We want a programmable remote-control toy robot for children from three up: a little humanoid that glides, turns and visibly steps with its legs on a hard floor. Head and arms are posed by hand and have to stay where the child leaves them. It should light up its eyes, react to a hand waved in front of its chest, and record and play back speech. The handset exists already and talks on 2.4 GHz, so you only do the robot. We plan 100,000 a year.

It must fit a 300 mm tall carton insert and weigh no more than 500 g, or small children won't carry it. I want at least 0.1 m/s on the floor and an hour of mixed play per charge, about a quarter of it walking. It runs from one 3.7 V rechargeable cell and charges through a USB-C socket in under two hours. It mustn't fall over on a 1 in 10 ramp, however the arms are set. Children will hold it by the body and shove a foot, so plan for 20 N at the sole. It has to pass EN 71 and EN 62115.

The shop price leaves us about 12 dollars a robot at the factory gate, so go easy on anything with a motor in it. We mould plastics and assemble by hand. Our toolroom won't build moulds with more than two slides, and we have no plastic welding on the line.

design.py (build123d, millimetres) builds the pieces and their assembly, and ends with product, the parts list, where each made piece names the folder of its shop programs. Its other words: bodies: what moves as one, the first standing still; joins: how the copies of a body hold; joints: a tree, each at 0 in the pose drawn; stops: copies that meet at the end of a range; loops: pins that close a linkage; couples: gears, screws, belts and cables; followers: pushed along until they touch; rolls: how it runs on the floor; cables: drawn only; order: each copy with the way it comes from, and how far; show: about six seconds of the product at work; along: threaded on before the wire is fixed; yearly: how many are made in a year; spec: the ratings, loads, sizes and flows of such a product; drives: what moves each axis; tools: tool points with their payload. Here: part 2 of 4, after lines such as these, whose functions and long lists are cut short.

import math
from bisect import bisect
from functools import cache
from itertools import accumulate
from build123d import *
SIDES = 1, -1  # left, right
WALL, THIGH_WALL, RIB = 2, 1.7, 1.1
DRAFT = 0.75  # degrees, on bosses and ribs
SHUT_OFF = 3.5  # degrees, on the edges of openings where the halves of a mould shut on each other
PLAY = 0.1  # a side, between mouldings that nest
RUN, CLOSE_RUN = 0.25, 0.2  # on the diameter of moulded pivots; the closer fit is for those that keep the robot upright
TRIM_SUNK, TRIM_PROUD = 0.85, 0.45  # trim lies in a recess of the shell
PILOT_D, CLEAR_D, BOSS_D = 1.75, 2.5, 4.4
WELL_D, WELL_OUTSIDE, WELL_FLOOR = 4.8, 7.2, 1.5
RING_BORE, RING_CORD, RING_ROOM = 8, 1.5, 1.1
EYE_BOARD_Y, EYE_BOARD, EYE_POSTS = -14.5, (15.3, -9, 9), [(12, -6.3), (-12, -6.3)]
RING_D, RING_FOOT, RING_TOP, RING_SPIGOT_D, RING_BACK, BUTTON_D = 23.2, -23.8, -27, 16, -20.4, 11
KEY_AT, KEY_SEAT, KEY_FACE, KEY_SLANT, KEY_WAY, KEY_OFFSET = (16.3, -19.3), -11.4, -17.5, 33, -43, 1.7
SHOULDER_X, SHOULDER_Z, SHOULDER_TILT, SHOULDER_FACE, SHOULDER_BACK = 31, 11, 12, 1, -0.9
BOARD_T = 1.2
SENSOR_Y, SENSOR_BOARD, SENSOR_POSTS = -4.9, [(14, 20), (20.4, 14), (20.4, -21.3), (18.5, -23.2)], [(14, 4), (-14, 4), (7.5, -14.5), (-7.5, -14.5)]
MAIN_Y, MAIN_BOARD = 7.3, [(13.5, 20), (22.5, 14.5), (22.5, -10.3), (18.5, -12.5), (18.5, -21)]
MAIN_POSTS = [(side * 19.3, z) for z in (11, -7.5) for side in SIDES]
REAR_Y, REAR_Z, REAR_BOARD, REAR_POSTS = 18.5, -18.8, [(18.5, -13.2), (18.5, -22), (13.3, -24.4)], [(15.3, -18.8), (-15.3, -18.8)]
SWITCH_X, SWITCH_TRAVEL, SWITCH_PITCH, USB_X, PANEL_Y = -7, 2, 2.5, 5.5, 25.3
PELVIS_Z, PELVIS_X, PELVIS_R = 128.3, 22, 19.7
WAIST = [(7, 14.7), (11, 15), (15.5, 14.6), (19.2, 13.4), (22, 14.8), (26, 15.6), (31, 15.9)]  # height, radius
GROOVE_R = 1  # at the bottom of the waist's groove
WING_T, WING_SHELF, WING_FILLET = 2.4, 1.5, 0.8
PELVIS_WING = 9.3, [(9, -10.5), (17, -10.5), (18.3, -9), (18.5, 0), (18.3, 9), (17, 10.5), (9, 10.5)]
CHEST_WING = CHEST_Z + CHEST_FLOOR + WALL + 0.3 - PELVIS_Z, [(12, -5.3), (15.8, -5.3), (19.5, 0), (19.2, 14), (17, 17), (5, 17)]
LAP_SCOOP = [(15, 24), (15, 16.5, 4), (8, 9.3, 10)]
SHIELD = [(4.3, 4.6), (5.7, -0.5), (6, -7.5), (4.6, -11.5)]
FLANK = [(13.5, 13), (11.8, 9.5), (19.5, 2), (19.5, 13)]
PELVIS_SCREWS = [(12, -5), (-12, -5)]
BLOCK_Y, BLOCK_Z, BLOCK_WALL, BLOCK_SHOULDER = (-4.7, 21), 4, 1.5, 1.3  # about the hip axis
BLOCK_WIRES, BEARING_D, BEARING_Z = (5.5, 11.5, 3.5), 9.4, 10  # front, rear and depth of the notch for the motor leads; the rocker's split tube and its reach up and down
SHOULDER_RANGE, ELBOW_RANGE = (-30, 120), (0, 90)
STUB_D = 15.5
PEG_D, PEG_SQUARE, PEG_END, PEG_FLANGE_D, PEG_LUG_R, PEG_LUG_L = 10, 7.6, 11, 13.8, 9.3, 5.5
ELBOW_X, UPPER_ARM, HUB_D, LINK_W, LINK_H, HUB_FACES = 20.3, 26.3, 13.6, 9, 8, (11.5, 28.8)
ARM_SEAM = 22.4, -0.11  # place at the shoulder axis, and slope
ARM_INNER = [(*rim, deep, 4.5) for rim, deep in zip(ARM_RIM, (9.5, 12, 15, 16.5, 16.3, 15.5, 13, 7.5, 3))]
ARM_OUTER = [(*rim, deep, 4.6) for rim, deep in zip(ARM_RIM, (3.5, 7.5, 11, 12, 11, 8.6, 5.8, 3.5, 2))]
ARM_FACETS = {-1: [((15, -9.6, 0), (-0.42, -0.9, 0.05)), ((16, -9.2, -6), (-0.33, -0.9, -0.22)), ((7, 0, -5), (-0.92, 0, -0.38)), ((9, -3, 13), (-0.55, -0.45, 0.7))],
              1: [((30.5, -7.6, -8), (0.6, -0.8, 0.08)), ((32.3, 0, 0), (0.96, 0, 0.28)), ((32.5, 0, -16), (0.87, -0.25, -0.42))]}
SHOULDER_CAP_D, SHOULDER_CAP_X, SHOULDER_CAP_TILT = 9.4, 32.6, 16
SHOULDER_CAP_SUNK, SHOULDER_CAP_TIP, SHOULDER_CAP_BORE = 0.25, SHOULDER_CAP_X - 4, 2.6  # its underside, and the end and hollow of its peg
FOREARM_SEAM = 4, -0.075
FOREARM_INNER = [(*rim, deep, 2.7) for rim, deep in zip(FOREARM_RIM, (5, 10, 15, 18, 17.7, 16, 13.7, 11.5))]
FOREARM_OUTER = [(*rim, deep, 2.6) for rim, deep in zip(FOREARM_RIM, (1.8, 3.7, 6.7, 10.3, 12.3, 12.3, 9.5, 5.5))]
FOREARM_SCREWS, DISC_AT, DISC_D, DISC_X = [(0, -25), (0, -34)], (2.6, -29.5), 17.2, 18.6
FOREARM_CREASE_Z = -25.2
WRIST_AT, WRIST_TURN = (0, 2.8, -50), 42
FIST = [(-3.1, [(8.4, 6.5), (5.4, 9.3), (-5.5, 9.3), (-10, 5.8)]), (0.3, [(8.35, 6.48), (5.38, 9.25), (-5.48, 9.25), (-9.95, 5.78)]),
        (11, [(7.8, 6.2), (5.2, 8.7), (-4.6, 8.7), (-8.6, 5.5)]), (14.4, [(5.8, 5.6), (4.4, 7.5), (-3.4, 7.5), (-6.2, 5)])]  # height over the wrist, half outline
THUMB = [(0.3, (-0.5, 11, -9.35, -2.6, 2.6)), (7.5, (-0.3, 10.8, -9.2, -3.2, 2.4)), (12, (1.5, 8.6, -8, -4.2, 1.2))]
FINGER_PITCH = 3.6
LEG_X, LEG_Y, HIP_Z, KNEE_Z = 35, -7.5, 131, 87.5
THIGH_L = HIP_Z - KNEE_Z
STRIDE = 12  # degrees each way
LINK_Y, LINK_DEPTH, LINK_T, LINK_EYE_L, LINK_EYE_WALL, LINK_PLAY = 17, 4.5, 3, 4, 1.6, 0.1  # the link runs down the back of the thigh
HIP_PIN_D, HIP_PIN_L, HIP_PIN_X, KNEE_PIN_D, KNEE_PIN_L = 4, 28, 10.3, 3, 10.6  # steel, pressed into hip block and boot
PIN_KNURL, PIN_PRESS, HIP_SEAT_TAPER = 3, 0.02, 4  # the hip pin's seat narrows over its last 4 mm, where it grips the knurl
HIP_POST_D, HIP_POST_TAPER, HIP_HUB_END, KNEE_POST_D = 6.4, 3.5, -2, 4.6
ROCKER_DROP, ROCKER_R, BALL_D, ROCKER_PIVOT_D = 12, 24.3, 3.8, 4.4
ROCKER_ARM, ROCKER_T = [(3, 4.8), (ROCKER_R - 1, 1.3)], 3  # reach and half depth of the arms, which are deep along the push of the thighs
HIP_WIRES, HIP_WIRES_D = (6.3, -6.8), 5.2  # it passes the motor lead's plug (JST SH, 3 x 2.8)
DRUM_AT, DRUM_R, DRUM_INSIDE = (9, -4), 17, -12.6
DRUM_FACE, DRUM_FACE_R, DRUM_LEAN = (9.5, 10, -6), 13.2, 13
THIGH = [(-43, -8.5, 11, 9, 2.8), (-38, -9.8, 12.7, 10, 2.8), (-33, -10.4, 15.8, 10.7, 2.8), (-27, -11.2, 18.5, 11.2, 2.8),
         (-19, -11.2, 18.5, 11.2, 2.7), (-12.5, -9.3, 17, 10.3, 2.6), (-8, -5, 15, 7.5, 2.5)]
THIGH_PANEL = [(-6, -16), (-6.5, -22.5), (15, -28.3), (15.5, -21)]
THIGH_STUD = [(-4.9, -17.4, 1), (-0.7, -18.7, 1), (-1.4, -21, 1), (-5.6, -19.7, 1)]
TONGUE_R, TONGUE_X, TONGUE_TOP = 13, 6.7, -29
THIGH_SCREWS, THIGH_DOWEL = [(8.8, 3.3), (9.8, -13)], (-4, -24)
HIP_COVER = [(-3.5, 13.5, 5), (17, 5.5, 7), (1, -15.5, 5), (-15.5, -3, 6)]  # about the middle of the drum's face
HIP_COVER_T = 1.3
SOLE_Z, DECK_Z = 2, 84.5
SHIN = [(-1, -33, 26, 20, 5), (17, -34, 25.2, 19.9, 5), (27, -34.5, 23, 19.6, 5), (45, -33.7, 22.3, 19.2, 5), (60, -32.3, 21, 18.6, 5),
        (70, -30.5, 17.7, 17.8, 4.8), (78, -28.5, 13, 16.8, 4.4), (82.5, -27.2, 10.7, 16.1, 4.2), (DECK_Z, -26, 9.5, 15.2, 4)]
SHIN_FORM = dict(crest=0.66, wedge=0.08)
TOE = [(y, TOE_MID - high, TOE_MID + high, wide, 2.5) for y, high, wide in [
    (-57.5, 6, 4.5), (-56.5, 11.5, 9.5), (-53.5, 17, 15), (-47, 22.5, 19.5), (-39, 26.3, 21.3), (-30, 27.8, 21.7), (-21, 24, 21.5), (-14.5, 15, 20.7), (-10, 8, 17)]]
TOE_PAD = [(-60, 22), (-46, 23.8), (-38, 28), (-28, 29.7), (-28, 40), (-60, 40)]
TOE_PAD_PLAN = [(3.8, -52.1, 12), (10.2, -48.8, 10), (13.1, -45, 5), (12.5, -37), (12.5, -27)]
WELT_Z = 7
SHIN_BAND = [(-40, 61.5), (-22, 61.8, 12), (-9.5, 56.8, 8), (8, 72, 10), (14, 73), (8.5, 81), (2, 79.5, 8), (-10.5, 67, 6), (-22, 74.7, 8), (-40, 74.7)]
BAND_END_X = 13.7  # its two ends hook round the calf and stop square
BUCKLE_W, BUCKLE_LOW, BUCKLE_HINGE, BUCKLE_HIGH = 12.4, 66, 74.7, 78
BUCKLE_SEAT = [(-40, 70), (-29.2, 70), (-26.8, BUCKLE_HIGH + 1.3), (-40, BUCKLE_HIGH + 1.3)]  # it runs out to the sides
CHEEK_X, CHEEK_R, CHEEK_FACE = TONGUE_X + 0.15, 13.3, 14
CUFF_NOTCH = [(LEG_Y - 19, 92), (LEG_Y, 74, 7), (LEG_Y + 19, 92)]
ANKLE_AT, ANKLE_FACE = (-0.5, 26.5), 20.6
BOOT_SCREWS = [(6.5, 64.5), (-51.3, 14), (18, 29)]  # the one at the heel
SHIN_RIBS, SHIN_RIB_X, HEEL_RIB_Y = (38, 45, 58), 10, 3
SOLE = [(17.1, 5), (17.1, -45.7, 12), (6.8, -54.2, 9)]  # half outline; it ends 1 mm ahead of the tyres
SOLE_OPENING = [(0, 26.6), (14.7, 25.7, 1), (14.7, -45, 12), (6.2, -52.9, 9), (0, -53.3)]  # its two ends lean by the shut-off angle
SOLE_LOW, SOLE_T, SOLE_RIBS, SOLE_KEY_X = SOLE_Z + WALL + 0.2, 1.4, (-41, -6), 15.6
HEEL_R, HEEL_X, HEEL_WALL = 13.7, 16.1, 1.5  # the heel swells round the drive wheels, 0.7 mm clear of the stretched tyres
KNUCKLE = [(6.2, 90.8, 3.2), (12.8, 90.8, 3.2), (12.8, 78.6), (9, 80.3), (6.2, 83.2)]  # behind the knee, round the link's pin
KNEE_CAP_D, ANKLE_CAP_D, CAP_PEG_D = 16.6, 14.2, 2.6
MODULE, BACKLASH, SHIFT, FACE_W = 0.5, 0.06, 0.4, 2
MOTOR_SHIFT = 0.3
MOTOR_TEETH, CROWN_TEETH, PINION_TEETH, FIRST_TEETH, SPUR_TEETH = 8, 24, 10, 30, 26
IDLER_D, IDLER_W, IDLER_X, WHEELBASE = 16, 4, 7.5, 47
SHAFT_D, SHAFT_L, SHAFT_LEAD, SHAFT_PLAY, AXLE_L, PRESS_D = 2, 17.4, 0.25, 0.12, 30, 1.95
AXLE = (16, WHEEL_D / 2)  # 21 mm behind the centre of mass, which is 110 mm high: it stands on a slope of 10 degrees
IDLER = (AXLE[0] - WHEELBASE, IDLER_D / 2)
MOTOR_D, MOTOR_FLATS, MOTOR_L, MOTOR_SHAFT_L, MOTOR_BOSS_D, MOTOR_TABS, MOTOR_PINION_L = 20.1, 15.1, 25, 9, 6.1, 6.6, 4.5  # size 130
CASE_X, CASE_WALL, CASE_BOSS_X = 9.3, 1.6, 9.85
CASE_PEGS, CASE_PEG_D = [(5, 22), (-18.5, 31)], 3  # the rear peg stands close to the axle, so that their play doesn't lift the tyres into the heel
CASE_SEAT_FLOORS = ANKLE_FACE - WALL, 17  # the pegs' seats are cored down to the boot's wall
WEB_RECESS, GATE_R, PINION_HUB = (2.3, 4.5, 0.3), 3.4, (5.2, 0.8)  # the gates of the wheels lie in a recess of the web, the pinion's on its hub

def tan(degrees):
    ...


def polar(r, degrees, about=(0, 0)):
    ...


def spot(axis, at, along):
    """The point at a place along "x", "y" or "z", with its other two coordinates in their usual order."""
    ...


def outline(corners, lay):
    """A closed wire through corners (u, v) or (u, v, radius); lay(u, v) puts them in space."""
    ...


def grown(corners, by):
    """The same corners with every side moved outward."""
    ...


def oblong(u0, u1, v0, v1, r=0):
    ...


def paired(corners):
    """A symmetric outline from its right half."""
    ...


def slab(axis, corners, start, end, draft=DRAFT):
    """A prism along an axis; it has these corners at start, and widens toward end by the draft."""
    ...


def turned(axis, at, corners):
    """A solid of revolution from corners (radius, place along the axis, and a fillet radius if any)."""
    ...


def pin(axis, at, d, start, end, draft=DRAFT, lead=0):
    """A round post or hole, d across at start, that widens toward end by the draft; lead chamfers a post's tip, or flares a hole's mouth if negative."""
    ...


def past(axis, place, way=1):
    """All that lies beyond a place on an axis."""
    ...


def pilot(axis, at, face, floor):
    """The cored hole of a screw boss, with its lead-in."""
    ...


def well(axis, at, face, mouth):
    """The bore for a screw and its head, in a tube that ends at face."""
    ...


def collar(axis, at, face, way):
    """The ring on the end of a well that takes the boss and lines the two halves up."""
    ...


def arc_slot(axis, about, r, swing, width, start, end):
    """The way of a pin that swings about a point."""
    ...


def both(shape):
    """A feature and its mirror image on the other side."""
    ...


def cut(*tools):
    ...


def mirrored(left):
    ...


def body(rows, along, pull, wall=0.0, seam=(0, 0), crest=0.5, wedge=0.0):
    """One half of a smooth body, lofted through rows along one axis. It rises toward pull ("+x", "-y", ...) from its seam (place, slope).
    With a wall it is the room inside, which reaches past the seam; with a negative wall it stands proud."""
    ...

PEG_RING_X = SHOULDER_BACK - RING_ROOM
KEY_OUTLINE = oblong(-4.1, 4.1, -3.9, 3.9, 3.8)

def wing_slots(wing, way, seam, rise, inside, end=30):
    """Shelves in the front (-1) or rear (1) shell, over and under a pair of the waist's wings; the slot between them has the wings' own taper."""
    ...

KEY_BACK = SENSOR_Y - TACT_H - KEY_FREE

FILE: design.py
def make_power_button():
    """A cup with a flange behind the ring, and a cross of ribs down to its switch."""
    r, top = BUTTON_D / 2, RING_TOP - 1.5
    with BuildPart() as button:
        add(turned("y", (0, 0), [(0, top), (2.6, top, 7), (r - 0.1, RING_TOP + 0.1, 0.6), (r, RING_BACK + 0.05), (r + 1.2, RING_BACK + 0.05), (r + 1.2, RING_BACK + 1.2), (r - 1.1, RING_BACK + 1.2),
                                 (r - 1.25, top + 2.6), (2.85, top + 1.9), (0, top + 1.9)]))
        add([slab("y", oblong(-wide, wide, -high, high), KEY_BACK, top + 1.5, 0.6) for wide, high in ((2.4, RIB / 2), (RIB / 2, 2.4))])
    return button.part


def key_face(below=0.0):
    return Pos(0, KEY_FACE - KEY_SEAT + below, 0) * Rot(0, 0, KEY_SLANT) * past("y", 0, -1)


def key_tongue(more=0.0):
    """It runs in a slot of the guide, so that the key can't turn.."""
    return slab("y", oblong(-5 - 7 * more, -3, -0.6 - more, 0.6 + more), -2.4 - 4 * more, 0.5)


def key_hollow(more=0.0):
    return slab("y", grown(KEY_OUTLINE, more - 1.3), 2, -9, -1) - key_face(1.7 - more)


def make_key():
    """About the middle of its seat; +x is the way down its slanted face. The rib across its hollow presses the switch."""
    back = KEY_BACK - KEY_SEAT
    with BuildPart() as key:
        add(slab("y", KEY_OUTLINE, -13, back, 0.6) - key_face())
        add([Pos(-0.9, 0, 0) * slab("y", grown(KEY_OUTLINE, 0.7), 0.05, back, 0), key_tongue()])  # flange
        cut(slab("y", grown(KEY_OUTLINE, -1.1), -1.6, -13, 0.6) & key_face(0.3))
        cut(key_hollow() - slab("y", oblong(-5, 5, -RIB / 2, RIB / 2), 3, -10, 0.6))
    return key.part


def board(corners, holes, pins=()):
    """A bare circuit board, with its parts' side up."""
    with BuildPart() as bare:
        with BuildSketch():
            Polygon(*corners, align=None)
            with Locations(*holes):
                Circle(CLEAR_D / 2, mode=Mode.SUBTRACT)
            for at in pins:
                with Locations(at):
                    Circle(0.45, mode=Mode.SUBTRACT)
        extrude(amount=BOARD_T)
    return bare.part


def anticlockwise(half_outline):
    return paired(half_outline)[::-1]


EYE_OUTLINE = anticlockwise([(EYE_BOARD[0], EYE_BOARD[2]), (EYE_BOARD[0], EYE_BOARD[1])])
SENSOR_OUTLINE, MAIN_OUTLINE, REAR_OUTLINE = (anticlockwise(edge) for edge in (SENSOR_BOARD, MAIN_BOARD, REAR_BOARD))


def make_eye_board():
    return board(EYE_OUTLINE, EYE_POSTS)


def make_sensor_board():
    return board(SENSOR_OUTLINE, SENSOR_POSTS)


def make_main_board():
    return board(MAIN_OUTLINE, MAIN_POSTS)


def make_rear_board():
    return board(REAR_OUTLINE, REAR_POSTS, [(k * SWITCH_PITCH - SWITCH_X, REAR_Z) for k in (-1, 0, 1)])


# ---------------------------------------------------------------- waist, pelvis and hips

def waist_body():
    """Two bulges with a groove between them."""
    runs = [[Vector(0, -r, z) for z, r in run] for run in (WAIST[:4], WAIST[3:])]
    low, high = Vector(0, 0, WAIST[0][0]), Vector(0, 0, WAIST[-1][0])
    rim = Wire([*(Edge.make_spline(run) for run in runs), Edge.make_line(runs[1][-1], high), Edge.make_line(high, low), Edge.make_line(low, runs[0][0])])
    return Solid.revolve(Face(rim), 360, Axis.Z).rotate(Axis.Z, 180)


def waist_bore(way):
    """Either half of the hollow, from the groove outward."""
    groove, r = WAIST[3][0], WAIST[3][1] - 1.5
    return turned("z", (0, 0), [(0, groove), (r, groove), (r + (1.5 if way > 0 else 0.9), groove + 3.5 * way), (r + (2.9 if way > 0 else 1.3), groove + 14 * way), (0, groove + 14 * way)])


def wing_root(edge):
    """An edge along which a wing meets the waist; the top of the chest's wings lies all but level with the rim."""
    levels = PELVIS_WING[0], PELVIS_WING[0] + WING_T, CHEST_WING[0]
    return any(all(abs(at.Z - z) < 0.3 and math.hypot(at.X, at.Y) < WAIST[5][1] for at in (edge @ 0, edge @ 1)) for z in levels)


def make_waist():
    with BuildPart() as waist:
        add(waist_body())
        fillet(waist.edges().filter_by(GeomType.CIRCLE).sort_by(SortBy.RADIUS)[0], GROOVE_R)
        for low, plan in (PELVIS_WING, CHEST_WING):
            reach = max(x for x, _ in plan)
            add([slab("y", oblong(-reach, reach, low, low + WING_T), 0, way * 20, -DRAFT) & slab("z", grown(paired(plan), 0.01), low - 1, low + 4, 0) for way in SIDES])
        fillet(waist.edges().filter_by(wing_root), WING_FILLET)
        add(pelvis_body(-1, 1.2) & slab("y", grown(paired(LAP_SCOOP), -PLAY), -22, 1))
        cut(waist_bore(1), waist_bore(-1), waist_top())
    return waist.part


def waist_top():
    """The rim is high only behind the arch of the chest."""
    return slab("x", [(-20, 31.5), (-13, 30.3), (-7.5, 25.6), (20, 25.6), (20, 60), (-20, 60)], -25, 25, 0)


def pelvis_body(way, wall=0.0):
    r, x = PELVIS_R - wall, PELVIS_X - wall
    with BuildPart() as pelvis:
        with BuildSketch(Plane.XZ):
            with BuildLine():
                ThreePointArc((-18.3 + 0.4 * wall, r - 1.2), (0, r), (18.3 - 0.4 * wall, r - 1.2))
                Polyline((18.3 - 0.4 * wall, r - 1.2), (x + 0.3, r - 3.5 + 0.6 * wall), (x + 0.3, 0), (-x - 0.3, 0), (-x - 0.3, r - 3.5 + 0.6 * wall), (-18.3 + 0.4 * wall, r - 1.2))
            make_face()
        revolve(axis=Axis.X)
        add(slab("y", oblong(-x, x, -30, 30), -0.3 * way * (wall > 0), 25 * way, -1), mode=Mode.INTERSECT)
    return pelvis.part


def waist_notch(way, more=0.0):
    return pin("z", (0, 0), 2 * (WAIST[1][1] + 0.2 + more), 8, 25, 0) if way > 0 else slab("y", grown(paired(LAP_SCOOP), more), -22, 1)


def hip_notches(way, more=0.0, draft=DRAFT):
    """Openings for the hip blocks, the rocker and the wires."""
    hip, rocker = HIP_Z - PELVIS_Z, HIP_Z - PELVIS_Z - ROCKER_DROP
    side = lambda y, low, high: both(slab("y", oblong(18.6, 24, low - more, high + more), y + way * more, -way, draft))
    block = side(LEG_Y + BLOCK_Y[way > 0] + way * 0.05, hip - BLOCK_Z - 0.02, hip + BLOCK_Z + 0.02)
    return block if way > 0 else [*block, *side(LEG_Y - 4.3, rocker - 2, rocker + 2), *side(LEG_Y + 3, rocker, hip)]


def pelvis_half(way, boss_d):
    r, low, high = WAIST[1][1] + PLAY, PELVIS_WING[0] + PLAY, PELVIS_WING[0] + WING_T - PLAY
    seat = turned("z", (0, 0), [(0, 0), (r, 0), (r, low - WING_FILLET), (r + WING_FILLET, low), (r + WING_FILLET, high), (r, high + WING_FILLET), (r, 25), (0, 25)])  # chamfered for the roots of the wings
    with BuildPart() as room:
        add(pelvis_body(way, WALL))
        cut(*(shelves - seat for shelves in wing_slots(PELVIS_WING, way, 0, 0, 12.5)), *(pin("y", at, boss_d, -way, 22 * way) for at in PELVIS_SCREWS))
        if way < 0:  # webs that bear the hip blocks
            cut(*(slab("y", oblong(x - RIB / 2, x + RIB / 2, z, HIP_Z - PELVIS_Z - BLOCK_Z - 0.27), -1.5, -22) for x, z in PELVIS_SCREWS))
    with BuildPart() as shell:
        add(pelvis_body(way))
        if way < 0:
            proud = pelvis_body(-1, -0.45)
            add([proud & slab("y", corners, -8, -25, -2) for corners in (paired(SHIELD), FLANK, [(-x, z) for x, z in FLANK])])
        cut(room.part)
        cut(*hip_notches(way), waist_notch(way))
    return shell.part


def make_pelvis_front():
    with BuildPart() as shell:
        add(pelvis_half(-1, BOSS_D))
        cut(*(pilot("y", at, 0, -15) for at in PELVIS_SCREWS))
    return shell.part


def make_pelvis_rear():
    with BuildPart() as shell:
        add(pelvis_half(1, WELL_OUTSIDE - 0.4))
        add([collar("y", at, 0, -1) - past("z", HIP_Z - PELVIS_Z - BLOCK_Z - 0.25) for at in PELVIS_SCREWS])
        cut(*(well("y", at, 0, 22) for at in PELVIS_SCREWS))
    return shell.part


HIP_POST_END = LEG_X + HIP_HUB_END + 0.2


def block_section(more=0.0):
    """Its rear end is rounded about the link's pin."""
    front, rear = BLOCK_Y[0] - more, BLOCK_Y[1] + more
    return [(front, -BLOCK_Z, 0.8), (rear, -BLOCK_Z, 3.4), (rear, BLOCK_Z, 3.4), (front, BLOCK_Z, 0.8)]


def block_tube(wall=0.0):
    """One half of the rocker's bearing, which stands through the box and up into the waist."""
    r, high = BEARING_D / 2 - wall, BEARING_Z - wall
    return slab("x", oblong(-r - 1, r + 1, -high, high), 0.03 - (wall > 0), r + 1, -0.55) & pin("z", (0, 0), 2 * r, -high - 1, high + 1, 0)


def block_room(less=0.0):
    """The hollow of box and tube, open toward the other block."""
    high, front = BLOCK_Z - BLOCK_WALL + less, BLOCK_Y[0] + BLOCK_WALL - 0.2 - less
    box = slab("x", oblong(front, LINK_Y - HIP_PIN_D / 2 - 1.8 + less, -high, high, 0.5), PELVIS_X - 3 + less, -1, 0.55)
    behind_pin = slab("x", oblong(BLOCK_WIRES[0], BLOCK_Y[1] + BLOCK_SHOULDER - BLOCK_WALL + less, 0.2 - high, high - 0.2, 2), HIP_PIN_X - BLOCK_WALL + less, -1, 0.55)
    return box + behind_pin + block_tube(BLOCK_WALL - less)


def block_wire_way(more=0.0):
    front, rear, deep = BLOCK_WIRES
    return slab("x", oblong(front - more, rear + more, -BLOCK_Z - 1, BLOCK_Z + 1), deep + more, -1, 3)


def block_bore(more=0.0):
    return pin("z", (0, 0), ROCKER_PIVOT_D + CLOSE_RUN + 2 * more, -BEARING_Z - 1, BEARING_Z + 1, 0)


def make_hip_block():
    """About the hip axis: the hip post and the seat of the link's pin, on a box that the pelvis traps. The two boxes hold the rocker between them.."""
    end, inside = LEG_X + DRUM_INSIDE - 0.12, PELVIS_X - WALL - 0.3
    seat, grip = HIP_PIN_D - PIN_PRESS, HIP_PIN_X + HIP_SEAT_TAPER
    with BuildPart() as block:
        add([slab("x", block_section(), inside, end, -0.55), slab("x", block_section(BLOCK_SHOULDER), inside, 0.03, 0.55), block_tube()])
        add(pin("x", (0, 0), HIP_POST_D, HIP_POST_END, end - 0.2, HIP_POST_TAPER, 0.4))
        cut(block_room(), block_wire_way(), block_bore(), pilot("x", (0, 0), HIP_POST_END, end),
            pin("x", (LINK_Y, 0), seat, end + 0.01, grip, 0, -0.3), pin("x", (LINK_Y, 0), seat, grip, HIP_PIN_X, -0.55))
    return block.part


def make_rocker():
    """About the hip axis. Its balls lie in slots of the two thighs, so that one leg advances as the other falls back.."""
    r, foot, collar_z = ROCKER_PIVOT_D / 2, -ROCKER_DROP - ROCKER_T / 2, BLOCK_WALL + PLAY - BEARING_Z
    plan = paired([*ROCKER_ARM, *((x, -y) for x, y in ROCKER_ARM[::-1])])
    with BuildPart() as rocker:
        add([slab("y", oblong(-ROCKER_R, ROCKER_R, foot, foot + ROCKER_T), 0, 6 * way, -DRAFT) for way in SIDES])
        add(slab("z", plan, foot - 1, 0, 0), mode=Mode.INTERSECT)
        add(turned("z", (0, 0), [(0, -ROCKER_DROP), (r + 0.8, -ROCKER_DROP), (r + 0.8, -BEARING_Z - 0.2), (r, -BEARING_Z - 0.2), (r, collar_z), (r + 0.8, collar_z), (r + 0.8, collar_z + 1.2),
                                 (r, collar_z + 1.5), (r, BEARING_Z), (r - 0.3, BEARING_Z + 0.3), (0, BEARING_Z + 0.3)]))
        with Locations(*[(side * ROCKER_R, 0, -ROCKER_DROP) for side in SIDES]):
            Sphere(BALL_D / 2)
    return rocker.part


# ---------------------------------------------------------------- arms

ELBOW = (0, -UPPER_ARM)
FORK = ELBOW_X - LINK_W / 2 - 0.05, ELBOW_X + LINK_W / 2 + 0.15
WEB = FORK[1] - RING_ROOM - 1.6, FORK[1] - RING_ROOM
ELBOW_POST_END = WEB[0] - 3.6
SHOULDER_MIDDLE = sum(SHOULDER_RANGE) / 2
ELBOW_POST_D, ELBOW_LUG_END = 6.4, -2
ELBOW_LUG, ELBOW_LUG_HALF, ELBOW_LUG_R = 119, 9.5, 9  # the lug's angle with the arm straight, half its width, and its reach
LUG_ENDS = [ELBOW_LUG - end + way * ELBOW_LUG_HALF for end, way in zip(ELBOW_RANGE, SIDES)]


def half(side):
    return "+x" if side > 0 else "-x"


def beyond_plane(point, normal):
    return Plane(point, z_dir=normal).location * past("z", 0)


def seam_plane(seam, side, rise=0.0):
    return Plane((seam[0] + side * rise, 0, 0), x_dir=(0, side, 0), z_dir=(side, 0, -side * seam[1]))


def peg_square(more=0.0):
    """The key between shoulder peg and arm, set so that the peg's lug points forward in the middle of the arm's swing."""
    size = PEG_SQUARE / 2 + more
    return slab("x", oblong(-size, size, -size, size, 1.3), SHOULDER_FACE + 0.1 - more, PEG_END, -0.6)


def make_shoulder_peg():
    lug, back = (180 - (SHOULDER_RANGE[1] - SHOULDER_RANGE[0])) / 2, PEG_RING_X - PEG_LUG_L
    with BuildPart() as peg:
        add(turned("x", (0, 0), [(0, PEG_RING_X), (PEG_D / 2, PEG_RING_X), (PEG_D / 2, SHOULDER_FACE + 0.1), (0, SHOULDER_FACE + 0.1)]))
        add([peg_square(), pin("x", (0, 0), PEG_FLANGE_D, back, PEG_RING_X, -0.6),
             slab("x", [polar(r, 180 + way * lug) for r, way in ((3, -1), (PEG_LUG_R, -1), (PEG_LUG_R, 1), (3, 1))], back, PEG_RING_X, -0.6)])
        cut(peg_hollow(), pilot("x", (0, 0), PEG_END, -1))
    return peg.part


def peg_hollow(more=0.0):
    back = PEG_RING_X - PEG_LUG_L - 1
    return turned("x", (0, 0), [(0, back), (4.8 + more, back), (4.6 + more, PEG_RING_X - 2.2 + more), (2.5 + more, PEG_RING_X - 2 + more), (2.3 + more, 0.3 + more), (0, 0.3 + more)])


def arm_body(side, wall=0.0):
    """The white inner (-1) or the teal outer (1) half of the upper arm, with its facets."""
    with BuildPart() as arm:
        add(body(ARM_OUTER if side > 0 else ARM_INNER, "z", half(side), wall, ARM_SEAM))
        for point, normal in ARM_FACETS[side]:
            cut(beyond_plane(Vector(point) - Vector(normal).normalized() * wall, normal))
        if side < 0:
            add(pin("x", (0, 0), STUB_D - 0.3 - 2 * wall, SHOULDER_FACE + 0.1 + wall, 15, lead=0 if wall else 0.4))
    return arm.part


def elbow_hub(side):
    face, root, r = HUB_FACES[side > 0], FORK[side > 0], HUB_D / 2
    return turned("x", ELBOW, [(0, root), (r, root), (r - 0.05, face - 2 * side, 0.5), (r - 1.1, face - 1.7 * side), (r - 1.3, face - 0.8 * side), (r - 2.3, face, 1), (0, face)])


def elbow_way(more=0.0):
    """Room for the link's hub in the fork."""
    r = HUB_D / 2 + 0.3 + more
    return slab("x", [(-r - 6, -UPPER_ARM - 12), (-r - 6, -UPPER_ARM + 4.4 + more), (-r * 0.75, -UPPER_ARM + 4.5 + more), (-r * 0.3, -UPPER_ARM + r), (r * 0.6, -UPPER_ARM + r), (r, -UPPER_ARM + 2), (r, -UPPER_ARM - 12)], FORK[0] - more, 27, SHUT_OFF)

def elbow_lug_way():
    ways = [LUG_ENDS[0] + (LUG_ENDS[1] - LUG_ENDS[0]) * k / 8 for k in range(9)]
    return slab("x", [ELBOW, *(polar(ELBOW_LUG_R + 0.25, way, ELBOW) for way in ways)], ELBOW_X + ELBOW_LUG_END - 0.3, 27, 0.6)


def elbow_stops():
    """Ribs that the link's lug meets at the ends of its way."""
    ends = zip(LUG_ENDS, SIDES)
    return [slab("x", [polar(r, way, at) for r, at in ((HUB_D / 2 + 0.4, ELBOW), (14, ELBOW), (14, polar(3 * s, way + 90, ELBOW)), (HUB_D / 2 + 0.4, polar(3 * s, way + 90, ELBOW)))], WEB[1], 10, 0) for way, s in ends]


@cache
def make_left_arm_inner():
    with BuildPart() as room:
        add(arm_body(-1, WALL))
        cut(pin("x", (0, 0), 12.6, PEG_END + WELL_FLOOR, 0), *elbow_stops())
    with BuildPart() as shell:
        add(arm_body(-1))
        cut(room.part)
        cut(elbow_way(), elbow_lug_way())
        add([elbow_hub(-1), pin("x", ELBOW, WELL_OUTSIDE, ELBOW_POST_END, FORK[0] - 0.5)])
        cut(Rot(SHOULDER_MIDDLE, 0, 0) * peg_square(0.06), pin("x", (0, 0), CLEAR_D, 10, 14, 0), well("x", ELBOW, ELBOW_POST_END, 5),
            turned("x", ELBOW, [(3.75, FORK[0] + 0.1), (5.3, FORK[0] + 0.1), (5.1, FORK[0] - 2), (3.9, FORK[0] - 2)]))
    return shell.part


def shoulder_cap_seat(rise=0.0):
    return Pos(SHOULDER_CAP_X + rise, 0, 0) * Rot(0, -SHOULDER_CAP_TILT, 0)


@cache
def make_left_arm_outer():
    face = PEG_END + WELL_FLOOR
    with BuildPart() as room:
        add(arm_body(1, WALL))
        cut(pin("x", ELBOW, HUB_D + 0.05, FORK[1], 38))
    with BuildPart() as shell:
        add(arm_body(1))
        add(pin("x", (0, 0), 13.6, 38, 28, 5) - shoulder_cap_seat(0.7) * past("x", 0))  # bezel of the cap
        cut(room.part)
        add([elbow_hub(1), pin("x", ELBOW, ELBOW_POST_D, ELBOW_POST_END, FORK[1] + 1, lead=0.3), pin("x", (0, 0), WELL_OUTSIDE - 0.2, face, 36) - shoulder_cap_seat(-0.5) * past("x", 0)])
        cut(pin("x", ELBOW, HUB_D + 0.6, FORK[1], 20, 0) - pin("x", ELBOW, ELBOW_POST_D + 0.6, 30, 10, 0), well("x", (0, 0), face, 38), pilot("x", ELBOW, ELBOW_POST_END, HUB_FACES[1] - 1.5),
            pin("x", (0, 0), SHOULDER_CAP_D + 2 * PLAY, 28, 38, 0) & shoulder_cap_seat(-0.3) * past("x", 0))
        for z in (-9.3, -11.6, -13.9):  # vents
            cut(slab("x", oblong(-2.5, 6.5, z - 0.45, z + 0.45, 0.4), 29, 38, 0) - arm_body(1, 0.45))
    return shell.part


def make_right_arm_inner():
    return mirrored(make_left_arm_inner())


def make_right_arm_outer():
    return mirrored(make_left_arm_outer())


def make_shoulder_cap():
    """About the shoulder axis; its peg plugs the screw's well."""
    with BuildPart() as plug:
        add(pin("x", (0, 0), SHOULDER_CAP_D, 28, 38, 0) & shoulder_cap_seat(-SHOULDER_CAP_SUNK) * past("x", 0))
        cut(shoulder_cap_seat(0.85) * past("x", 0))
        add(pin("x", (0, 0), WELL_D + 0.05, SHOULDER_CAP_TIP, SHOULDER_CAP_X + 0.9, lead=0.3) - shoulder_cap_seat(0.3) * past("x", 0))
        cut(pin("x", (0, 0), SHOULDER_CAP_BORE, SHOULDER_CAP_TIP - 0.1, SHOULDER_CAP_X - 1, -1))
    return plug.part


@cache
def make_left_elbow_link():
    """About the elbow axis: a hub with a seat for the friction ring, and a channel that is screwed into the forearm."""
    inner, outer, r, web = -LINK_W / 2, LINK_W / 2, HUB_D / 2 - 0.05, [x - ELBOW_X for x in WEB]
    end = FOREARM_SCREWS[1][1] - 4.5
    with BuildPart() as link:
        add([pin("x", (0, 0), 2 * r, outer, inner, -DRAFT), slab("x", oblong(-LINK_H / 2, LINK_H / 2, end, 0, 1), outer, inner, -DRAFT),
             slab("x", [polar(reach, ELBOW_LUG + way * ELBOW_LUG_HALF) for reach, way in ((4, -1), (ELBOW_LUG_R, -1), (ELBOW_LUG_R, 1), (4, 1))], outer, ELBOW_LUG_END, -0.6)])
        cut(turned("x", (0, 0), [(0, inner - 1), (r - 1.25, inner - 1), (r - 1.35, ELBOW_POST_END - ELBOW_X + 0.2), (0, ELBOW_POST_END - ELBOW_X + 0.2)]),
            pin("x", (0, 0), RING_BORE + 2 * RING_CORD + 0.3, web[1], outer + 1, 0), pin("x", (0, 0), ELBOW_POST_D + RUN + 0.1, web[1] + 0.01, inner, 0, -0.3),
            *(slab("x", oblong(-LINK_H / 2 + 1.35, LINK_H / 2 - 1.35, low, high, 0.5), outer - 1.6, inner - 1) for low, high in ((end + 1.3, -15.3), (-14, -r - 0.8))),
            *(pin("x", at, CLEAR_D, 0, outer + 1, 0) for at in FOREARM_SCREWS))
    return link.part


def make_right_elbow_link():
    return mirrored(make_left_elbow_link())


WRIST = Pos(*WRIST_AT) * Rot(0, 180 + WRIST_TURN, 0)  # z points out of the wrist, x toward the palm


def fist_section(corners, z, less=0.0):
    return outline(grown([*corners, *((x, -y) for x, y in corners[::-1])], -less), lambda x, y: Vector(x, y, z))


def wrist_way(more=0.0):
    """The opening for the fist; behind the hand it runs out to the seam."""
    corners = [*FIST[0][1][:2], (-20, FIST[0][1][1][1])]
    return WRIST * slab("z", grown([*corners, *((x, -y) for x, y in corners[::-1])], PLAY + more), -4, 0.2, 0)


def forearm_body(side, wall=0.0):
    """The wrist is cut on a slant, and so is the inner side at the elbow."""
    with BuildPart() as forearm:
        add(body(FOREARM_OUTER if side > 0 else FOREARM_INNER, "z", half(side), wall, FOREARM_SEAM))
        cut(slab("y", [(0, -56), (20, -55.7), (20, -70), (0, -70)], -20, 20, 0) if wall and side > 0 else WRIST * past("z", -wall))
        if side < 0:
            cut(beyond_plane((2, 0, -10.5 - 1.1 * wall), (-0.4, 0, 0.9)))
            if not wall:
                fillet(forearm.edges().filter_by(lambda edge: abs(Plane(WRIST).to_local_coords(edge @ 0.5).Z) < 0.01 and edge.geom_type != GeomType.LINE), 1.5)
    return forearm.part


def link_notch(more=0.0):
    return slab("x", oblong(-LINK_H / 2 + 0.05 - more, LINK_H / 2 - 0.05 + more, -17, -8), -LINK_W / 2 - PLAY - more, 8)


@cache
def make_left_forearm_inner():
    web = LINK_W / 2 - 1.6
    with BuildPart() as room:
        add(forearm_body(-1, WALL))
        cut(*(pin("x", at, BOSS_D, web, -15) for at in FOREARM_SCREWS))
    with BuildPart() as shell:
        add(forearm_body(-1))
        cut(room.part)
        cut(link_notch(), wrist_way(), *(pilot("x", at, web, -8) for at in FOREARM_SCREWS))
    return shell.part


@cache
def make_left_forearm_outer():
    backing = slab("x", oblong(-7.5, 11.5, -47.8, -46.6), -2, 20) - WRIST * past("z", FIST[0][0] - 0.05)  # it holds the fist out
    with BuildPart() as shell:
        add(forearm_body(1))
        add(pin("x", DISC_AT, DISC_D - 0.6, DISC_X, 14, 20))
        cut(forearm_body(1, WALL))
        add([*(pin("x", at, WELL_OUTSIDE, LINK_W / 2, DISC_X - 1.1) for at in FOREARM_SCREWS), (backing & forearm_body(1, WALL / 2)) + (backing - past("x", 9))])
        cut(slab("x", oblong(-20, DISC_AT[0] - DISC_D / 2, FOREARM_CREASE_Z - 0.4, FOREARM_CREASE_Z + 0.4), 0, 20) - forearm_body(1, 0.4))  # the crease of the cuff
        cut(past("x", DISC_X), *(well("x", at, LINK_W / 2, 25) for at in FOREARM_SCREWS))
    return shell.part


def make_right_forearm_inner():
    return mirrored(make_left_forearm_inner())


def make_right_forearm_outer():
    return mirrored(make_left_forearm_outer())


@cache
def make_left_forearm_disc():
    """Its two pegs plug the wells of the forearm's screws."""
    r = DISC_D / 2
    with BuildPart() as disc:
        add(turned("x", (0, 0), [(0, 0), (r, 0), (r - 0.1, 1), (r - 2.3, 1.7), (5.7, 1.7), (5.5, 1.3), (4.7, 1.3), (4.4, 2.3), (2.8, 2.5), (2.6, 2.1), (1.9, 2.1), (1.6, 2.8), (0, 2.8)]))
        add([pin("x", (y - DISC_AT[0], z - DISC_AT[1]), WELL_D - 0.05, -2.5, 0.3, 0, 0.3) for y, z in FOREARM_SCREWS])
        cut(*(pin("x", (y - DISC_AT[0], z - DISC_AT[1]), 2.6, -2.6, -0.2, -1) for y, z in FOREARM_SCREWS))
        cut(*(Rot(way, 0, 0) * slab("x", oblong(-0.3, 0.3, r - 2.1, r + 1), 0.9, 3, 3) for way in (20, 32, 44)))  # notches in the rim
    return disc.part


def make_right_forearm_disc():
    return mirrored(make_left_forearm_disc())


def fist_body(wall=0.0):
    rows = [(z - 0.3 * (wall > 0) * (k == 0) - wall * (k > 1), corners) for k, (z, corners) in enumerate(FIST)]
    return Solid.make_loft([fist_section(corners, z, wall) for z, corners in rows], ruled=True)


@cache
def make_left_fist():
    """A cup on the plane of the wrist, with the palm toward +x and the thumb toward -y."""
    base, top = FIST[0][0], FIST[-1][0]
    with BuildPart() as fist:
        add([fist_body(), slab("z", oblong(-9.7, 0, -9.2, 9.2, 1.5), base, 0, -DRAFT)])
        add([slab("z", oblong(0, 4.5, -10.3, 10.3), base, -WALL - 0.05, 0), slab("z", oblong(0, 9.6, -1.5, 4.5), base, -WALL - 0.05, 0)])  # tabs
        for k in range(4):  # the gaps between the fingers, and beside the thumb
            y = 5.2 - k * FINGER_PITCH
            cut(slab("x", [(y - 1, top + 0.2), (y, top - 0.8), (y + 1, top + 0.2), (y + 1, top + 3), (y - 1, top + 3)], -4.5, 9, 0),
                slab("z", [(8.8, y - 1), (7.3, y), (8.8, y + 1)], 4, top + 1, 1))
        cut(slab("y", [(-5.8, top + 1), (-5.2, top - 0.9), (-4.4, top + 1)], -12, 12, 0),  # knuckles
            slab("x", [(-5.3, top + 1), (-5.5, 12), (-12, 10), (-12, top + 1)], 0, 12, 0),
            *(slab("z", oblong(-12, -9.1, y - 0.4, y + 0.4), 3.5, top, 0.6) for y in (-3, 0, 3)))  # sinews
        add(Solid.make_loft([outline(oblong(*sides), lambda x, y, z=z: Vector(x, y, z)) for z, sides in THUMB], ruled=True))
        cut(fist_body(WALL + 0.2) - past("z", 10))
    return fist.part


def make_right_fist():
    return mirrored(make_left_fist())


# ---------------------------------------------------------------- thighs

KNEE = (0, -THIGH_L)
DRUM_PLANE = Plane(DRUM_FACE, x_dir=(0, 1, 0), z_dir=(1, 0, tan(DRUM_LEAN)))


def thigh_body(side, wall=0.0):
    """Hip drum, thigh and knee tongue of the outer (1) or inner (-1) half."""
    low, r, flat = -0.3 * side * (wall > 0), DRUM_R - wall, side * (TONGUE_X - wall)
    with BuildPart() as thigh:
        add(body(THIGH, "z", half(side), wall))
        if not wall:
            add(body(THIGH, "z", half(side), -0.4) & slab("x", THIGH_PANEL, 2 * side, 14 * side, -1))
            add(body(THIGH, "z", half(side), -0.8) & slab("x", THIGH_STUD, 8 * side, 14 * side, -1))
        cut(slab("x", oblong(-30, 30, -70, TONGUE_TOP + wall), flat, 20 * side, 2))
        add(turned("x", KNEE, [(0, low), (TONGUE_R - wall, low), (TONGUE_R - wall - 0.15, flat, 0.5), (0, flat)]))
        if side < 0:
            add(turned("x", DRUM_AT, [(0, low), (r, low), (r - 0.3, DRUM_INSIDE + wall, 0.8), (0, DRUM_INSIDE + wall)]))
        else:
            belly = Plane((4.8, DRUM_AT[0] + 0.3, DRUM_AT[1] - 0.6), x_dir=(0, 1, 0), z_dir=(1, 0, tan(DRUM_LEAN / 2)))
            rims = [Wire.make_circle(r, Plane(spot("x", DRUM_AT, low), x_dir=(0, 1, 0), z_dir=(1, 0, 0))), Wire.make_circle(r - 1.1, belly),
                    Wire.make_circle(DRUM_FACE_R - 0.3 * wall, DRUM_PLANE.offset(-wall))]
            add(Solid.make_loft(rims))
    return thigh.part


def knee_post(at, play=0.0):
    return pin("x", at, KNEE_POST_D + play, -CHEEK_X, CHEEK_X, lead=0 if play else 0.3)


def stride_slot(width, start, end):
    """The way of the hip pin through the drum."""
    return arc_slot("x", (0, 0), LINK_Y, STRIDE, width, start, end)


def link_way(side, more=0.0):
    """The slot for the link in the back of the thigh.."""
    rear = LINK_Y + LINK_DEPTH / 2 + 0.6
    return slab("x", grown([(9.5, -37.2), (rear, -37.2), (rear, -14), (14, -14)], more), side * (LINK_T / 2 + 0.4 + more), -side, 2)


def hip_cone(more, start=HIP_HUB_END):
    """The hip post's cone, larger by so much across, from a place in the hub out through the drum."""
    return pin("x", (0, 0), HIP_POST_D + more + 2 * (HIP_HUB_END - 0.2 - start) * tan(HIP_POST_TAPER), start, DRUM_INSIDE - 0.01, HIP_POST_TAPER)


@cache
def make_left_thigh_inner():
    r, mouth = BALL_D / 2 + PLAY, HIP_POST_D + CLOSE_RUN + 2 * (HIP_HUB_END - 0.2 - DRUM_INSIDE) * tan(HIP_POST_TAPER)
    socket = oblong(-r, r, -ROCKER_DROP - r - 0.8, -ROCKER_DROP + r + 0.4, 1)
    with BuildPart() as room:
        add(thigh_body(-1, THIGH_WALL))
        cut(hip_cone(2.8), pin("x", KNEE, KNEE_POST_D + 2.8, 1, -TONGUE_X),
            slab("x", [polar(reach, 156 + way) for reach, way in ((4, -22), (7, -13), (7, 13), (4, 22))], HIP_HUB_END - 0.5, DRUM_INSIDE),  # web from the hub to the drum
            stride_slot(HIP_PIN_D + 2.6, DRUM_INSIDE + 3, DRUM_INSIDE),  # rim of the stride's stop
            slab("x", grown(socket, RIB), DRUM_INSIDE + 4.3, DRUM_INSIDE),  # sleeve for the rocker's ball
            pin("x", THIGH_DOWEL, BOSS_D, 1, -14), *(pin("x", at, BOSS_D, 1, -14) for at in THIGH_SCREWS))
    with BuildPart() as shell:
        add(thigh_body(-1))
        cut(room.part)
        cut(hip_cone(CLOSE_RUN, HIP_HUB_END + 0.5), pin("x", (0, 0), mouth + 0.7, DRUM_INSIDE - 0.02, DRUM_INSIDE + 0.5, -45), knee_post(KNEE, CLOSE_RUN),
            stride_slot(HIP_PIN_D + RUN, DRUM_INSIDE + 3.5, DRUM_INSIDE - 1),  # its ends stop the stride
            link_way(-1), slab("x", socket, DRUM_INSIDE + 5, DRUM_INSIDE - 1),
            pin("x", HIP_WIRES, HIP_WIRES_D, DRUM_INSIDE + 3, DRUM_INSIDE - 1), knee_wire_way(),
            pin("x", THIGH_DOWEL, 2 + 2 * PLAY, 0.01, -7, -DRAFT, -0.3), *(pilot("x", at, 0, DRUM_INSIDE + 1.5) for at in THIGH_SCREWS))
    return shell.part


def knee_wire_way():
    return slab("x", oblong(-5, 2, -THIGH_L - TONGUE_R - 1, -THIGH_L - TONGUE_R + 4), -3, 1, 2)


@cache
def make_left_thigh_outer():
    with BuildPart() as room:
        add(thigh_body(1, THIGH_WALL))
        cut(pin("x", KNEE, KNEE_POST_D + 2.8, -1, TONGUE_X), pin("x", THIGH_DOWEL, 3, -1, 14), *(pin("x", at, WELL_OUTSIDE, -1, 14) for at in THIGH_SCREWS))
    with BuildPart() as shell:
        add(thigh_body(1))
        cut(room.part)
        add([pin("x", THIGH_DOWEL, 2, -2.5, 0.5, lead=0.3), *(collar("x", at, 0, -1) for at in THIGH_SCREWS)])
        cut(knee_post(KNEE, CLOSE_RUN), link_way(1), *(well("x", at, 0, 14) for at in THIGH_SCREWS))
    return shell.part


def make_right_thigh_inner():
    return mirrored(make_left_thigh_inner())


def make_right_thigh_outer():
    return mirrored(make_left_thigh_outer())


@cache
def make_left_hip_cover():
    """It lies on the drum's slanted face, about the middle of that face, and hides the thigh's screws."""
    plugs = [DRUM_PLANE.to_local_coords(spot("x", at, DRUM_FACE[0] - (at[1] - DRUM_FACE[2]) * tan(DRUM_LEAN))) for at in THIGH_SCREWS]
    with BuildPart() as cover:
        add(slab("z", HIP_COVER, 0, HIP_COVER_T, -15))
        add(turned("z", (0, 0), [(0, 0.5), (5, 0.5), (4.7, HIP_COVER_T + 0.9, 0.5), (3.2, HIP_COVER_T + 0.9), (2.8, HIP_COVER_T + 0.3), (0, HIP_COVER_T + 0.3)]))
        add([pin("z", (at.X, at.Y), WELL_D - 1.2, -1.3, 0.3, DRUM_LEAN) for at in plugs])  # pegs that find the wells
    return cover.part


def make_right_hip_cover():
    return mirrored(make_left_hip_cover())


def make_leg_link():
    """About its upper eye.."""
    eyes, reach = (((0, 0), HIP_PIN_D), (KNEE, KNEE_PIN_D)), LINK_EYE_L / 2
    with BuildPart() as link:
        for way in SIDES:
            add(slab("x", oblong(-LINK_DEPTH / 2, LINK_DEPTH / 2, -THIGH_L, 0), 0, way * LINK_T / 2, -1))
            add([pin("x", at, d + 2 * LINK_EYE_WALL, reach * way, 0) for at, d in eyes])
        cut(*(pin("x", at, d + LINK_PLAY, reach * way, 0, 0, -0.3) for at, d in eyes for way in SIDES))
    return link.part


# ---------------------------------------------------------------- boots

BOOT_KNEE, BOOT_LINK = (LEG_Y, KNEE_Z), (LEG_Y + LINK_Y, KNEE_Z)


@cache
def shin(wall=0.0):
    return body(SHIN, "z", "+x", wall, **SHIN_FORM)


@cache
def toe(wall=0.0):
    return body(TOE, "y", "+x", wall)


def band_outline(more):
    """The shin band without its buckle, as it is cut out of the boot's side."""
    return slab("x", grown(SHIN_BAND, more), -1, 25) - slab("z", oblong(-2, BAND_END_X - more, 0, 30), 70, 90, 1)


def tongue_way(more=0.0):
    return pin("x", BOOT_KNEE, 2 * (TONGUE_R + 1 + more), CHEEK_X + more, -2, SHUT_OFF)


def heel(wall=0.0):
    """The swelling round the drive wheels: round over them, and straight down behind them."""
    r, wide, low, (y, z) = HEEL_R - wall, HEEL_X - wall, -0.3 * (wall > 0), AXLE
    section = Face(outline([(5, low), (r, low), (r - 0.2, wide, 2.8 - wall), (5, wide)], lambda out, x: Vector(x, y + out, z)))
    return Solid.revolve(section, 100, Axis((0, y, z), (1, 0, 0))) + Solid.extrude(section, (0, 0, -z))


@cache
def boot_body(wall=0.0):
    """Shin, toe, heel, knee cheek and ankle boss of one half."""
    low = -0.3 * (wall > 0)
    with BuildPart() as cap:
        add(toe(wall))
        if not wall:
            cut(slab("x", TOE_PAD, -1, 25) - toe(TRIM_SUNK))
            cut(slab("x", oblong(-60, -13, WELT_Z - 0.3, WELT_Z + 0.3), -1, 25) - toe(0.4))
    with BuildPart() as boot:
        add(shin(wall))
        if not wall:
            cut(band_outline(0) + slab("x", BUCKLE_SEAT, -1, 25) - shin(TRIM_SUNK))
        cut(slab("x", grown(CUFF_NOTCH, 0.6 * wall), CHEEK_FACE - 2.3 - wall, 22, 25))
        add([cap.part, heel(wall * HEEL_WALL / WALL)])
        if wall:
            add(turned("x", BOOT_KNEE, [(0, low), (12.2 - wall, low), (11.9 - wall, CHEEK_FACE - 1.4 - wall), (8.5 - wall / 2, CHEEK_FACE - wall), (0, CHEEK_FACE - wall)]))
            add(turned("x", ANKLE_AT, [(0, 12), (15 - wall, 16 - wall), (9 - wall / 2, ANKLE_FACE - wall), (0, ANKLE_FACE - wall)]) - past("x", 13, -1))
        else:
            add(turned("x", BOOT_KNEE, [(0, CHEEK_X - 1), (CHEEK_R, CHEEK_X - 1), (CHEEK_R - 0.1, 9.3), (12, 10.3), (11.8, CHEEK_FACE - 1.2, 0.8), (9, CHEEK_FACE), (0, CHEEK_FACE)]))
            add(turned("x", ANKLE_AT, [(0, 16), (15, 16), (12.6, 19.7), (11, 19.9), (9.3, ANKLE_FACE), (0, ANKLE_FACE)]))
        floor = SOLE_Z + wall - 0.2
        cut(slab("y", [(-5, floor - 5 * tan(0.7)), (30, floor + 30 * tan(0.7)), (30, -40), (-5, -40)], -70, 40, 0))
    return boot.part


KNUCKLE_X = LINK_EYE_L / 2 + 0.15


def link_gap(more=0.0):
    """Room for the link's eye between the two knuckles."""
    return pin("x", BOOT_LINK, KNEE_PIN_D + 2 * LINK_EYE_WALL + 1 + 2 * more, KNUCKLE_X + more, -1, SHUT_OFF)


def sole_opening(more=0.0):
    return slab("z", grown(paired(SOLE_OPENING), more), SOLE_Z - 2, SOLE_LOW + 0.5, 0)


def sole_key(more=0.0):
    """A rib of the boot that stands in a notch of the sole."""
    return slab("x", oblong(SOLE_RIBS[1] - RIB / 2 - more, SOLE_RIBS[1] + RIB / 2 + more, SOLE_Z + 1, SOLE_LOW + SOLE_T + 0.6), SOLE_KEY_X - more, 23)


@cache
def boot_shell():
    """What the inner and the outer half have in common."""
    with BuildPart() as room:
        add(boot_body(WALL))
        cut(*(pin("x", at, CASE_PEG_D + 2.6, CASE_X + PLAY, 22) for at in CASE_PEGS),  # seats of the gearbox
            pin("x", IDLER, BOSS_D, IDLER_X + IDLER_W + 0.3, 23), sole_key(),
            *(slab("x", oblong(y, 30, z - RIB / 2, z + RIB / 2), x, 23, 0.6) for z in SHIN_RIBS for x, y in ((SHIN_RIB_X, -36), (0.5, HEEL_RIB_Y))),
            *(slab("x", oblong(y - 3, y + 3, SOLE_LOW + SOLE_T + 0.15, SOLE_LOW + SOLE_T + 0.15 + RIB), 15, 23) for y in SOLE_RIBS))  # ribs over the sole
    with BuildPart() as shell:
        add([boot_body(), slab("x", KNUCKLE, KNUCKLE_X, TONGUE_X, -1)])
        cut(room.part)
        cut(tongue_way(), link_gap(), sole_opening(), pin("x", IDLER, SHAFT_D + RUN, IDLER_X + IDLER_W + 0.29, AXLE_L / 2 + 2.5, 0, -0.3),
            *(pin("x", at, CASE_PEG_D + 2 * PLAY, CASE_X + PLAY - 0.01, floor, -DRAFT, -0.3) for at, floor in zip(CASE_PEGS, CASE_SEAT_FLOORS)))
    return shell.part


@cache
def make_left_boot_outer():
    skin = boot_body(WALL / 2) - past("x", 0, -1)
    with BuildPart() as shell:
        add(boot_shell())
        add([pin("x", at, BOSS_D, 0, 25) & skin for at in BOOT_SCREWS])
        add(Pos(0, *BOOT_SCREWS[2]) * slab("x", oblong(0, 6, -1.5, 1.5), 1.2, 25) & skin)  # web from the heel's boss to the wall
        add([knee_post(BOOT_KNEE), pin("x", BOOT_KNEE, WELL_OUTSIDE, CHEEK_X, CHEEK_FACE - 1)])
        cut(pilot("x", BOOT_KNEE, -CHEEK_X, 4), pin("x", BOOT_LINK, KNEE_PIN_D - 2 * PIN_PRESS, KNUCKLE_X - 0.01, KNEE_PIN_L / 2, 0, -0.2), pin("x", BOOT_KNEE, CAP_PEG_D + 2 * PLAY, CHEEK_FACE + 0.01, 5.5, -DRAFT, -0.3),
            pin("x", ANKLE_AT, CAP_PEG_D + 2 * PLAY, ANKLE_FACE + 0.01, ANKLE_FACE - 3, 0, -0.3),
            *(pilot("x", at, 0, deep) for at, deep in zip(BOOT_SCREWS, (16, 9, 14))))
    return shell.part


@cache
def make_right_boot_inner():
    """The inner half of the right boot faces +x."""
    skin = boot_body(WALL / 2) - past("x", 0, -1)
    with BuildPart() as shell:
        add(boot_shell())
        add([pin("x", at, WELL_OUTSIDE, 0, 25) & skin for at in BOOT_SCREWS])
        add([pin("x", BOOT_KNEE, WELL_OUTSIDE, CHEEK_X, CHEEK_FACE - 1),
             turned("x", BOOT_KNEE, [(0, CHEEK_FACE - 1), (8.8, CHEEK_FACE - 1), (8.6, CHEEK_FACE + 0.7), (3, CHEEK_FACE + 2.4, 8), (0, CHEEK_FACE + 2.4)]),
             turned("x", ANKLE_AT, [(5, ANKLE_FACE - 0.5), (8, ANKLE_FACE - 0.5), (7.3, ANKLE_FACE + 0.7), (5.8, ANKLE_FACE + 0.7)]),
             *(collar("x", at, 0, -1) & slab("x", oblong(-55, 20.7, 0, DECK_Z), -2, 2, 0) for at in BOOT_SCREWS)])
        cut(well("x", BOOT_KNEE, CHEEK_X, 20), pin("x", BOOT_LINK, KNEE_PIN_D + LINK_PLAY, KNUCKLE_X - 0.01, KNEE_PIN_L / 2 + 0.2, 0, -0.3), *(well("x", at, 0, 25) for at in BOOT_SCREWS))
    return shell.part


def make_right_boot_outer():
    return mirrored(make_left_boot_outer())


def make_left_boot_inner():
    return mirrored(make_right_boot_inner())


def make_shin_band():
    lean = math.degrees(math.atan2(SHIN[6][1] - SHIN[4][1], SHIN[6][0] - SHIN[4][0]))
    front = Pos(0, SHIN[5][1], SHIN[5][0]) * Rot(-lean, 0, 0) * Pos(0, 0, -SHIN[5][0])  # the shin's front, as the plane y = 0
    with BuildPart() as band:
        add(both(shin(-TRIM_PROUD) & band_outline(-PLAY)))
        add(front * slab("y", oblong(-BUCKLE_W / 2, BUCKLE_W / 2, BUCKLE_LOW, BUCKLE_HIGH, 2.5), -1.5, 2, 15))
        cut(*both(shin(TRIM_SUNK - PLAY)))
        cut(front * slab("y", oblong(-4.5, 4.5, BUCKLE_LOW + 1.3, BUCKLE_LOW + 4.5, 1.5), -1.1, -2, 30),
            front * slab("y", oblong(-BUCKLE_W / 2 - 1, BUCKLE_W / 2 + 1, BUCKLE_HINGE - 0.15, BUCKLE_HINGE + 0.15), -1.1, -2, 30))
    return band.part


def make_toe_pad():
    with BuildPart() as pad:
        add(both((toe(-TRIM_PROUD) & slab("x", grown(TOE_PAD, -PLAY), -1, 25, 0)) - toe(TRIM_SUNK - PLAY) - shin(-PLAY)))
        add(slab("z", paired(TOE_PAD_PLAN), TOE_PAD[0][1], 36, -1.5), mode=Mode.INTERSECT)
    return pad.part


def make_sole():
    """It closes the boot ahead of the drive wheels, and two ribs of the boot key it."""
    with BuildPart() as sole:
        add(slab("z", paired(SOLE), 0, SOLE_T, -2))
        with BuildSketch():  # windows for the idlers
            with Locations(*[(side * (IDLER_X + IDLER_W / 2), IDLER[0]) for side in SIDES]):
                RectangleRounded(IDLER_W + 1.4, IDLER_D + 0.6, 1)
        extrude(amount=SOLE_T, mode=Mode.SUBTRACT)
        cut(*both(Pos(0, 0, -SOLE_LOW) * sole_key(PLAY)))
    return sole.part


def cap(section, peg_d, peg_l):
    """A round cap on z = 0 with a peg under it."""
    with BuildPart() as part:
        add(turned("z", (0, 0), [(0, 0), *section]))
        add(pin("z", (0, 0), peg_d, -peg_l, 0, 0, 0.3))
    return part.part


def make_knee_cap():
    return cap([(KNEE_CAP_D / 2, 0), (KNEE_CAP_D / 2 - 0.1, 1.1, 0.5), (3.6, 2.8, 16), (0, 2.8)], CAP_PEG_D, 3)


def make_ankle_cap():
    return cap([(ANKLE_CAP_D / 2, 0), (ANKLE_CAP_D / 2 - 0.1, 0.9), (5.2, 1.6), (0, 1.6)], CAP_PEG_D, 2.5)


# ---------------------------------------------------------------- foot drive

def tooth_angle(teeth, shift, r):
    """Half the angle that an involute tooth takes up at radius r, in degrees."""
    base, involute = MODULE * teeth / 2 * math.cos(math.radians(20)), lambda a: math.tan(a) - a
    thick = MODULE * (math.pi / 2 + 2 * shift * tan(20)) - BACKLASH
    return math.degrees(thick / (MODULE * teeth) + involute(math.radians(20)) - involute(math.acos(min(base / r, 1))))


def spur(teeth, shift, start, end, addendum=1.05):
    """A gear along z, with a tooth on +x."""
    pitch = MODULE * teeth / 2
    root, tip = pitch + MODULE * (shift - 1.25), pitch + MODULE * (shift + addendum)
    low = max(root + 0.1, pitch * math.cos(math.radians(20)))
    edges = []
    for k in range(teeth):
        at = lambda r, side, k=k: Vector(*polar(r, 360 * k / teeth + side * tooth_angle(teeth, shift, r)), start)
        edges += [Edge.make_line(at(root, -1), at(low, -1)), Edge.make_three_point_arc(at(low, -1), at((low + tip) / 2, -1), at(tip, -1)),
                  Edge.make_line(at(tip, -1), at(tip, 1)), Edge.make_three_point_arc(at(tip, 1), at((low + tip) / 2, 1), at(low, 1)),
                  Edge.make_line(at(low, 1), at(root, 1)), Edge.make_line(at(root, 1), at(root, -1, k + 1))]
    return Solid.extrude(Face(Wire(edges)), (0, 0, end - start))


def press_bore(length):
    return pin("z", (0, 0), PRESS_D, 0, length, 0, -0.2)


def pinion(start, end):
    return spur(PINION_TEETH, SHIFT, start, end, 0.9)

def web_recess():
    inner, outer, deep = WEB_RECESS
    return turned("z", (0, 0), [(inner, 0), (inner + deep, deep), (outer - deep, deep), (outer, 0)])


def make_motor_pinion():
    d, high = PINION_HUB
    with BuildPart() as gear:
        add([spur(MOTOR_TEETH, MOTOR_SHIFT, 0, MOTOR_PINION_L, 0.8), pin("z", (0, 0), d, MOTOR_PINION_L, MOTOR_PINION_L + high, 0)])
        cut(pin("z", (0, 0), PRESS_D, MOTOR_PINION_L + high, 0, 0, -0.2))
    return gear.part
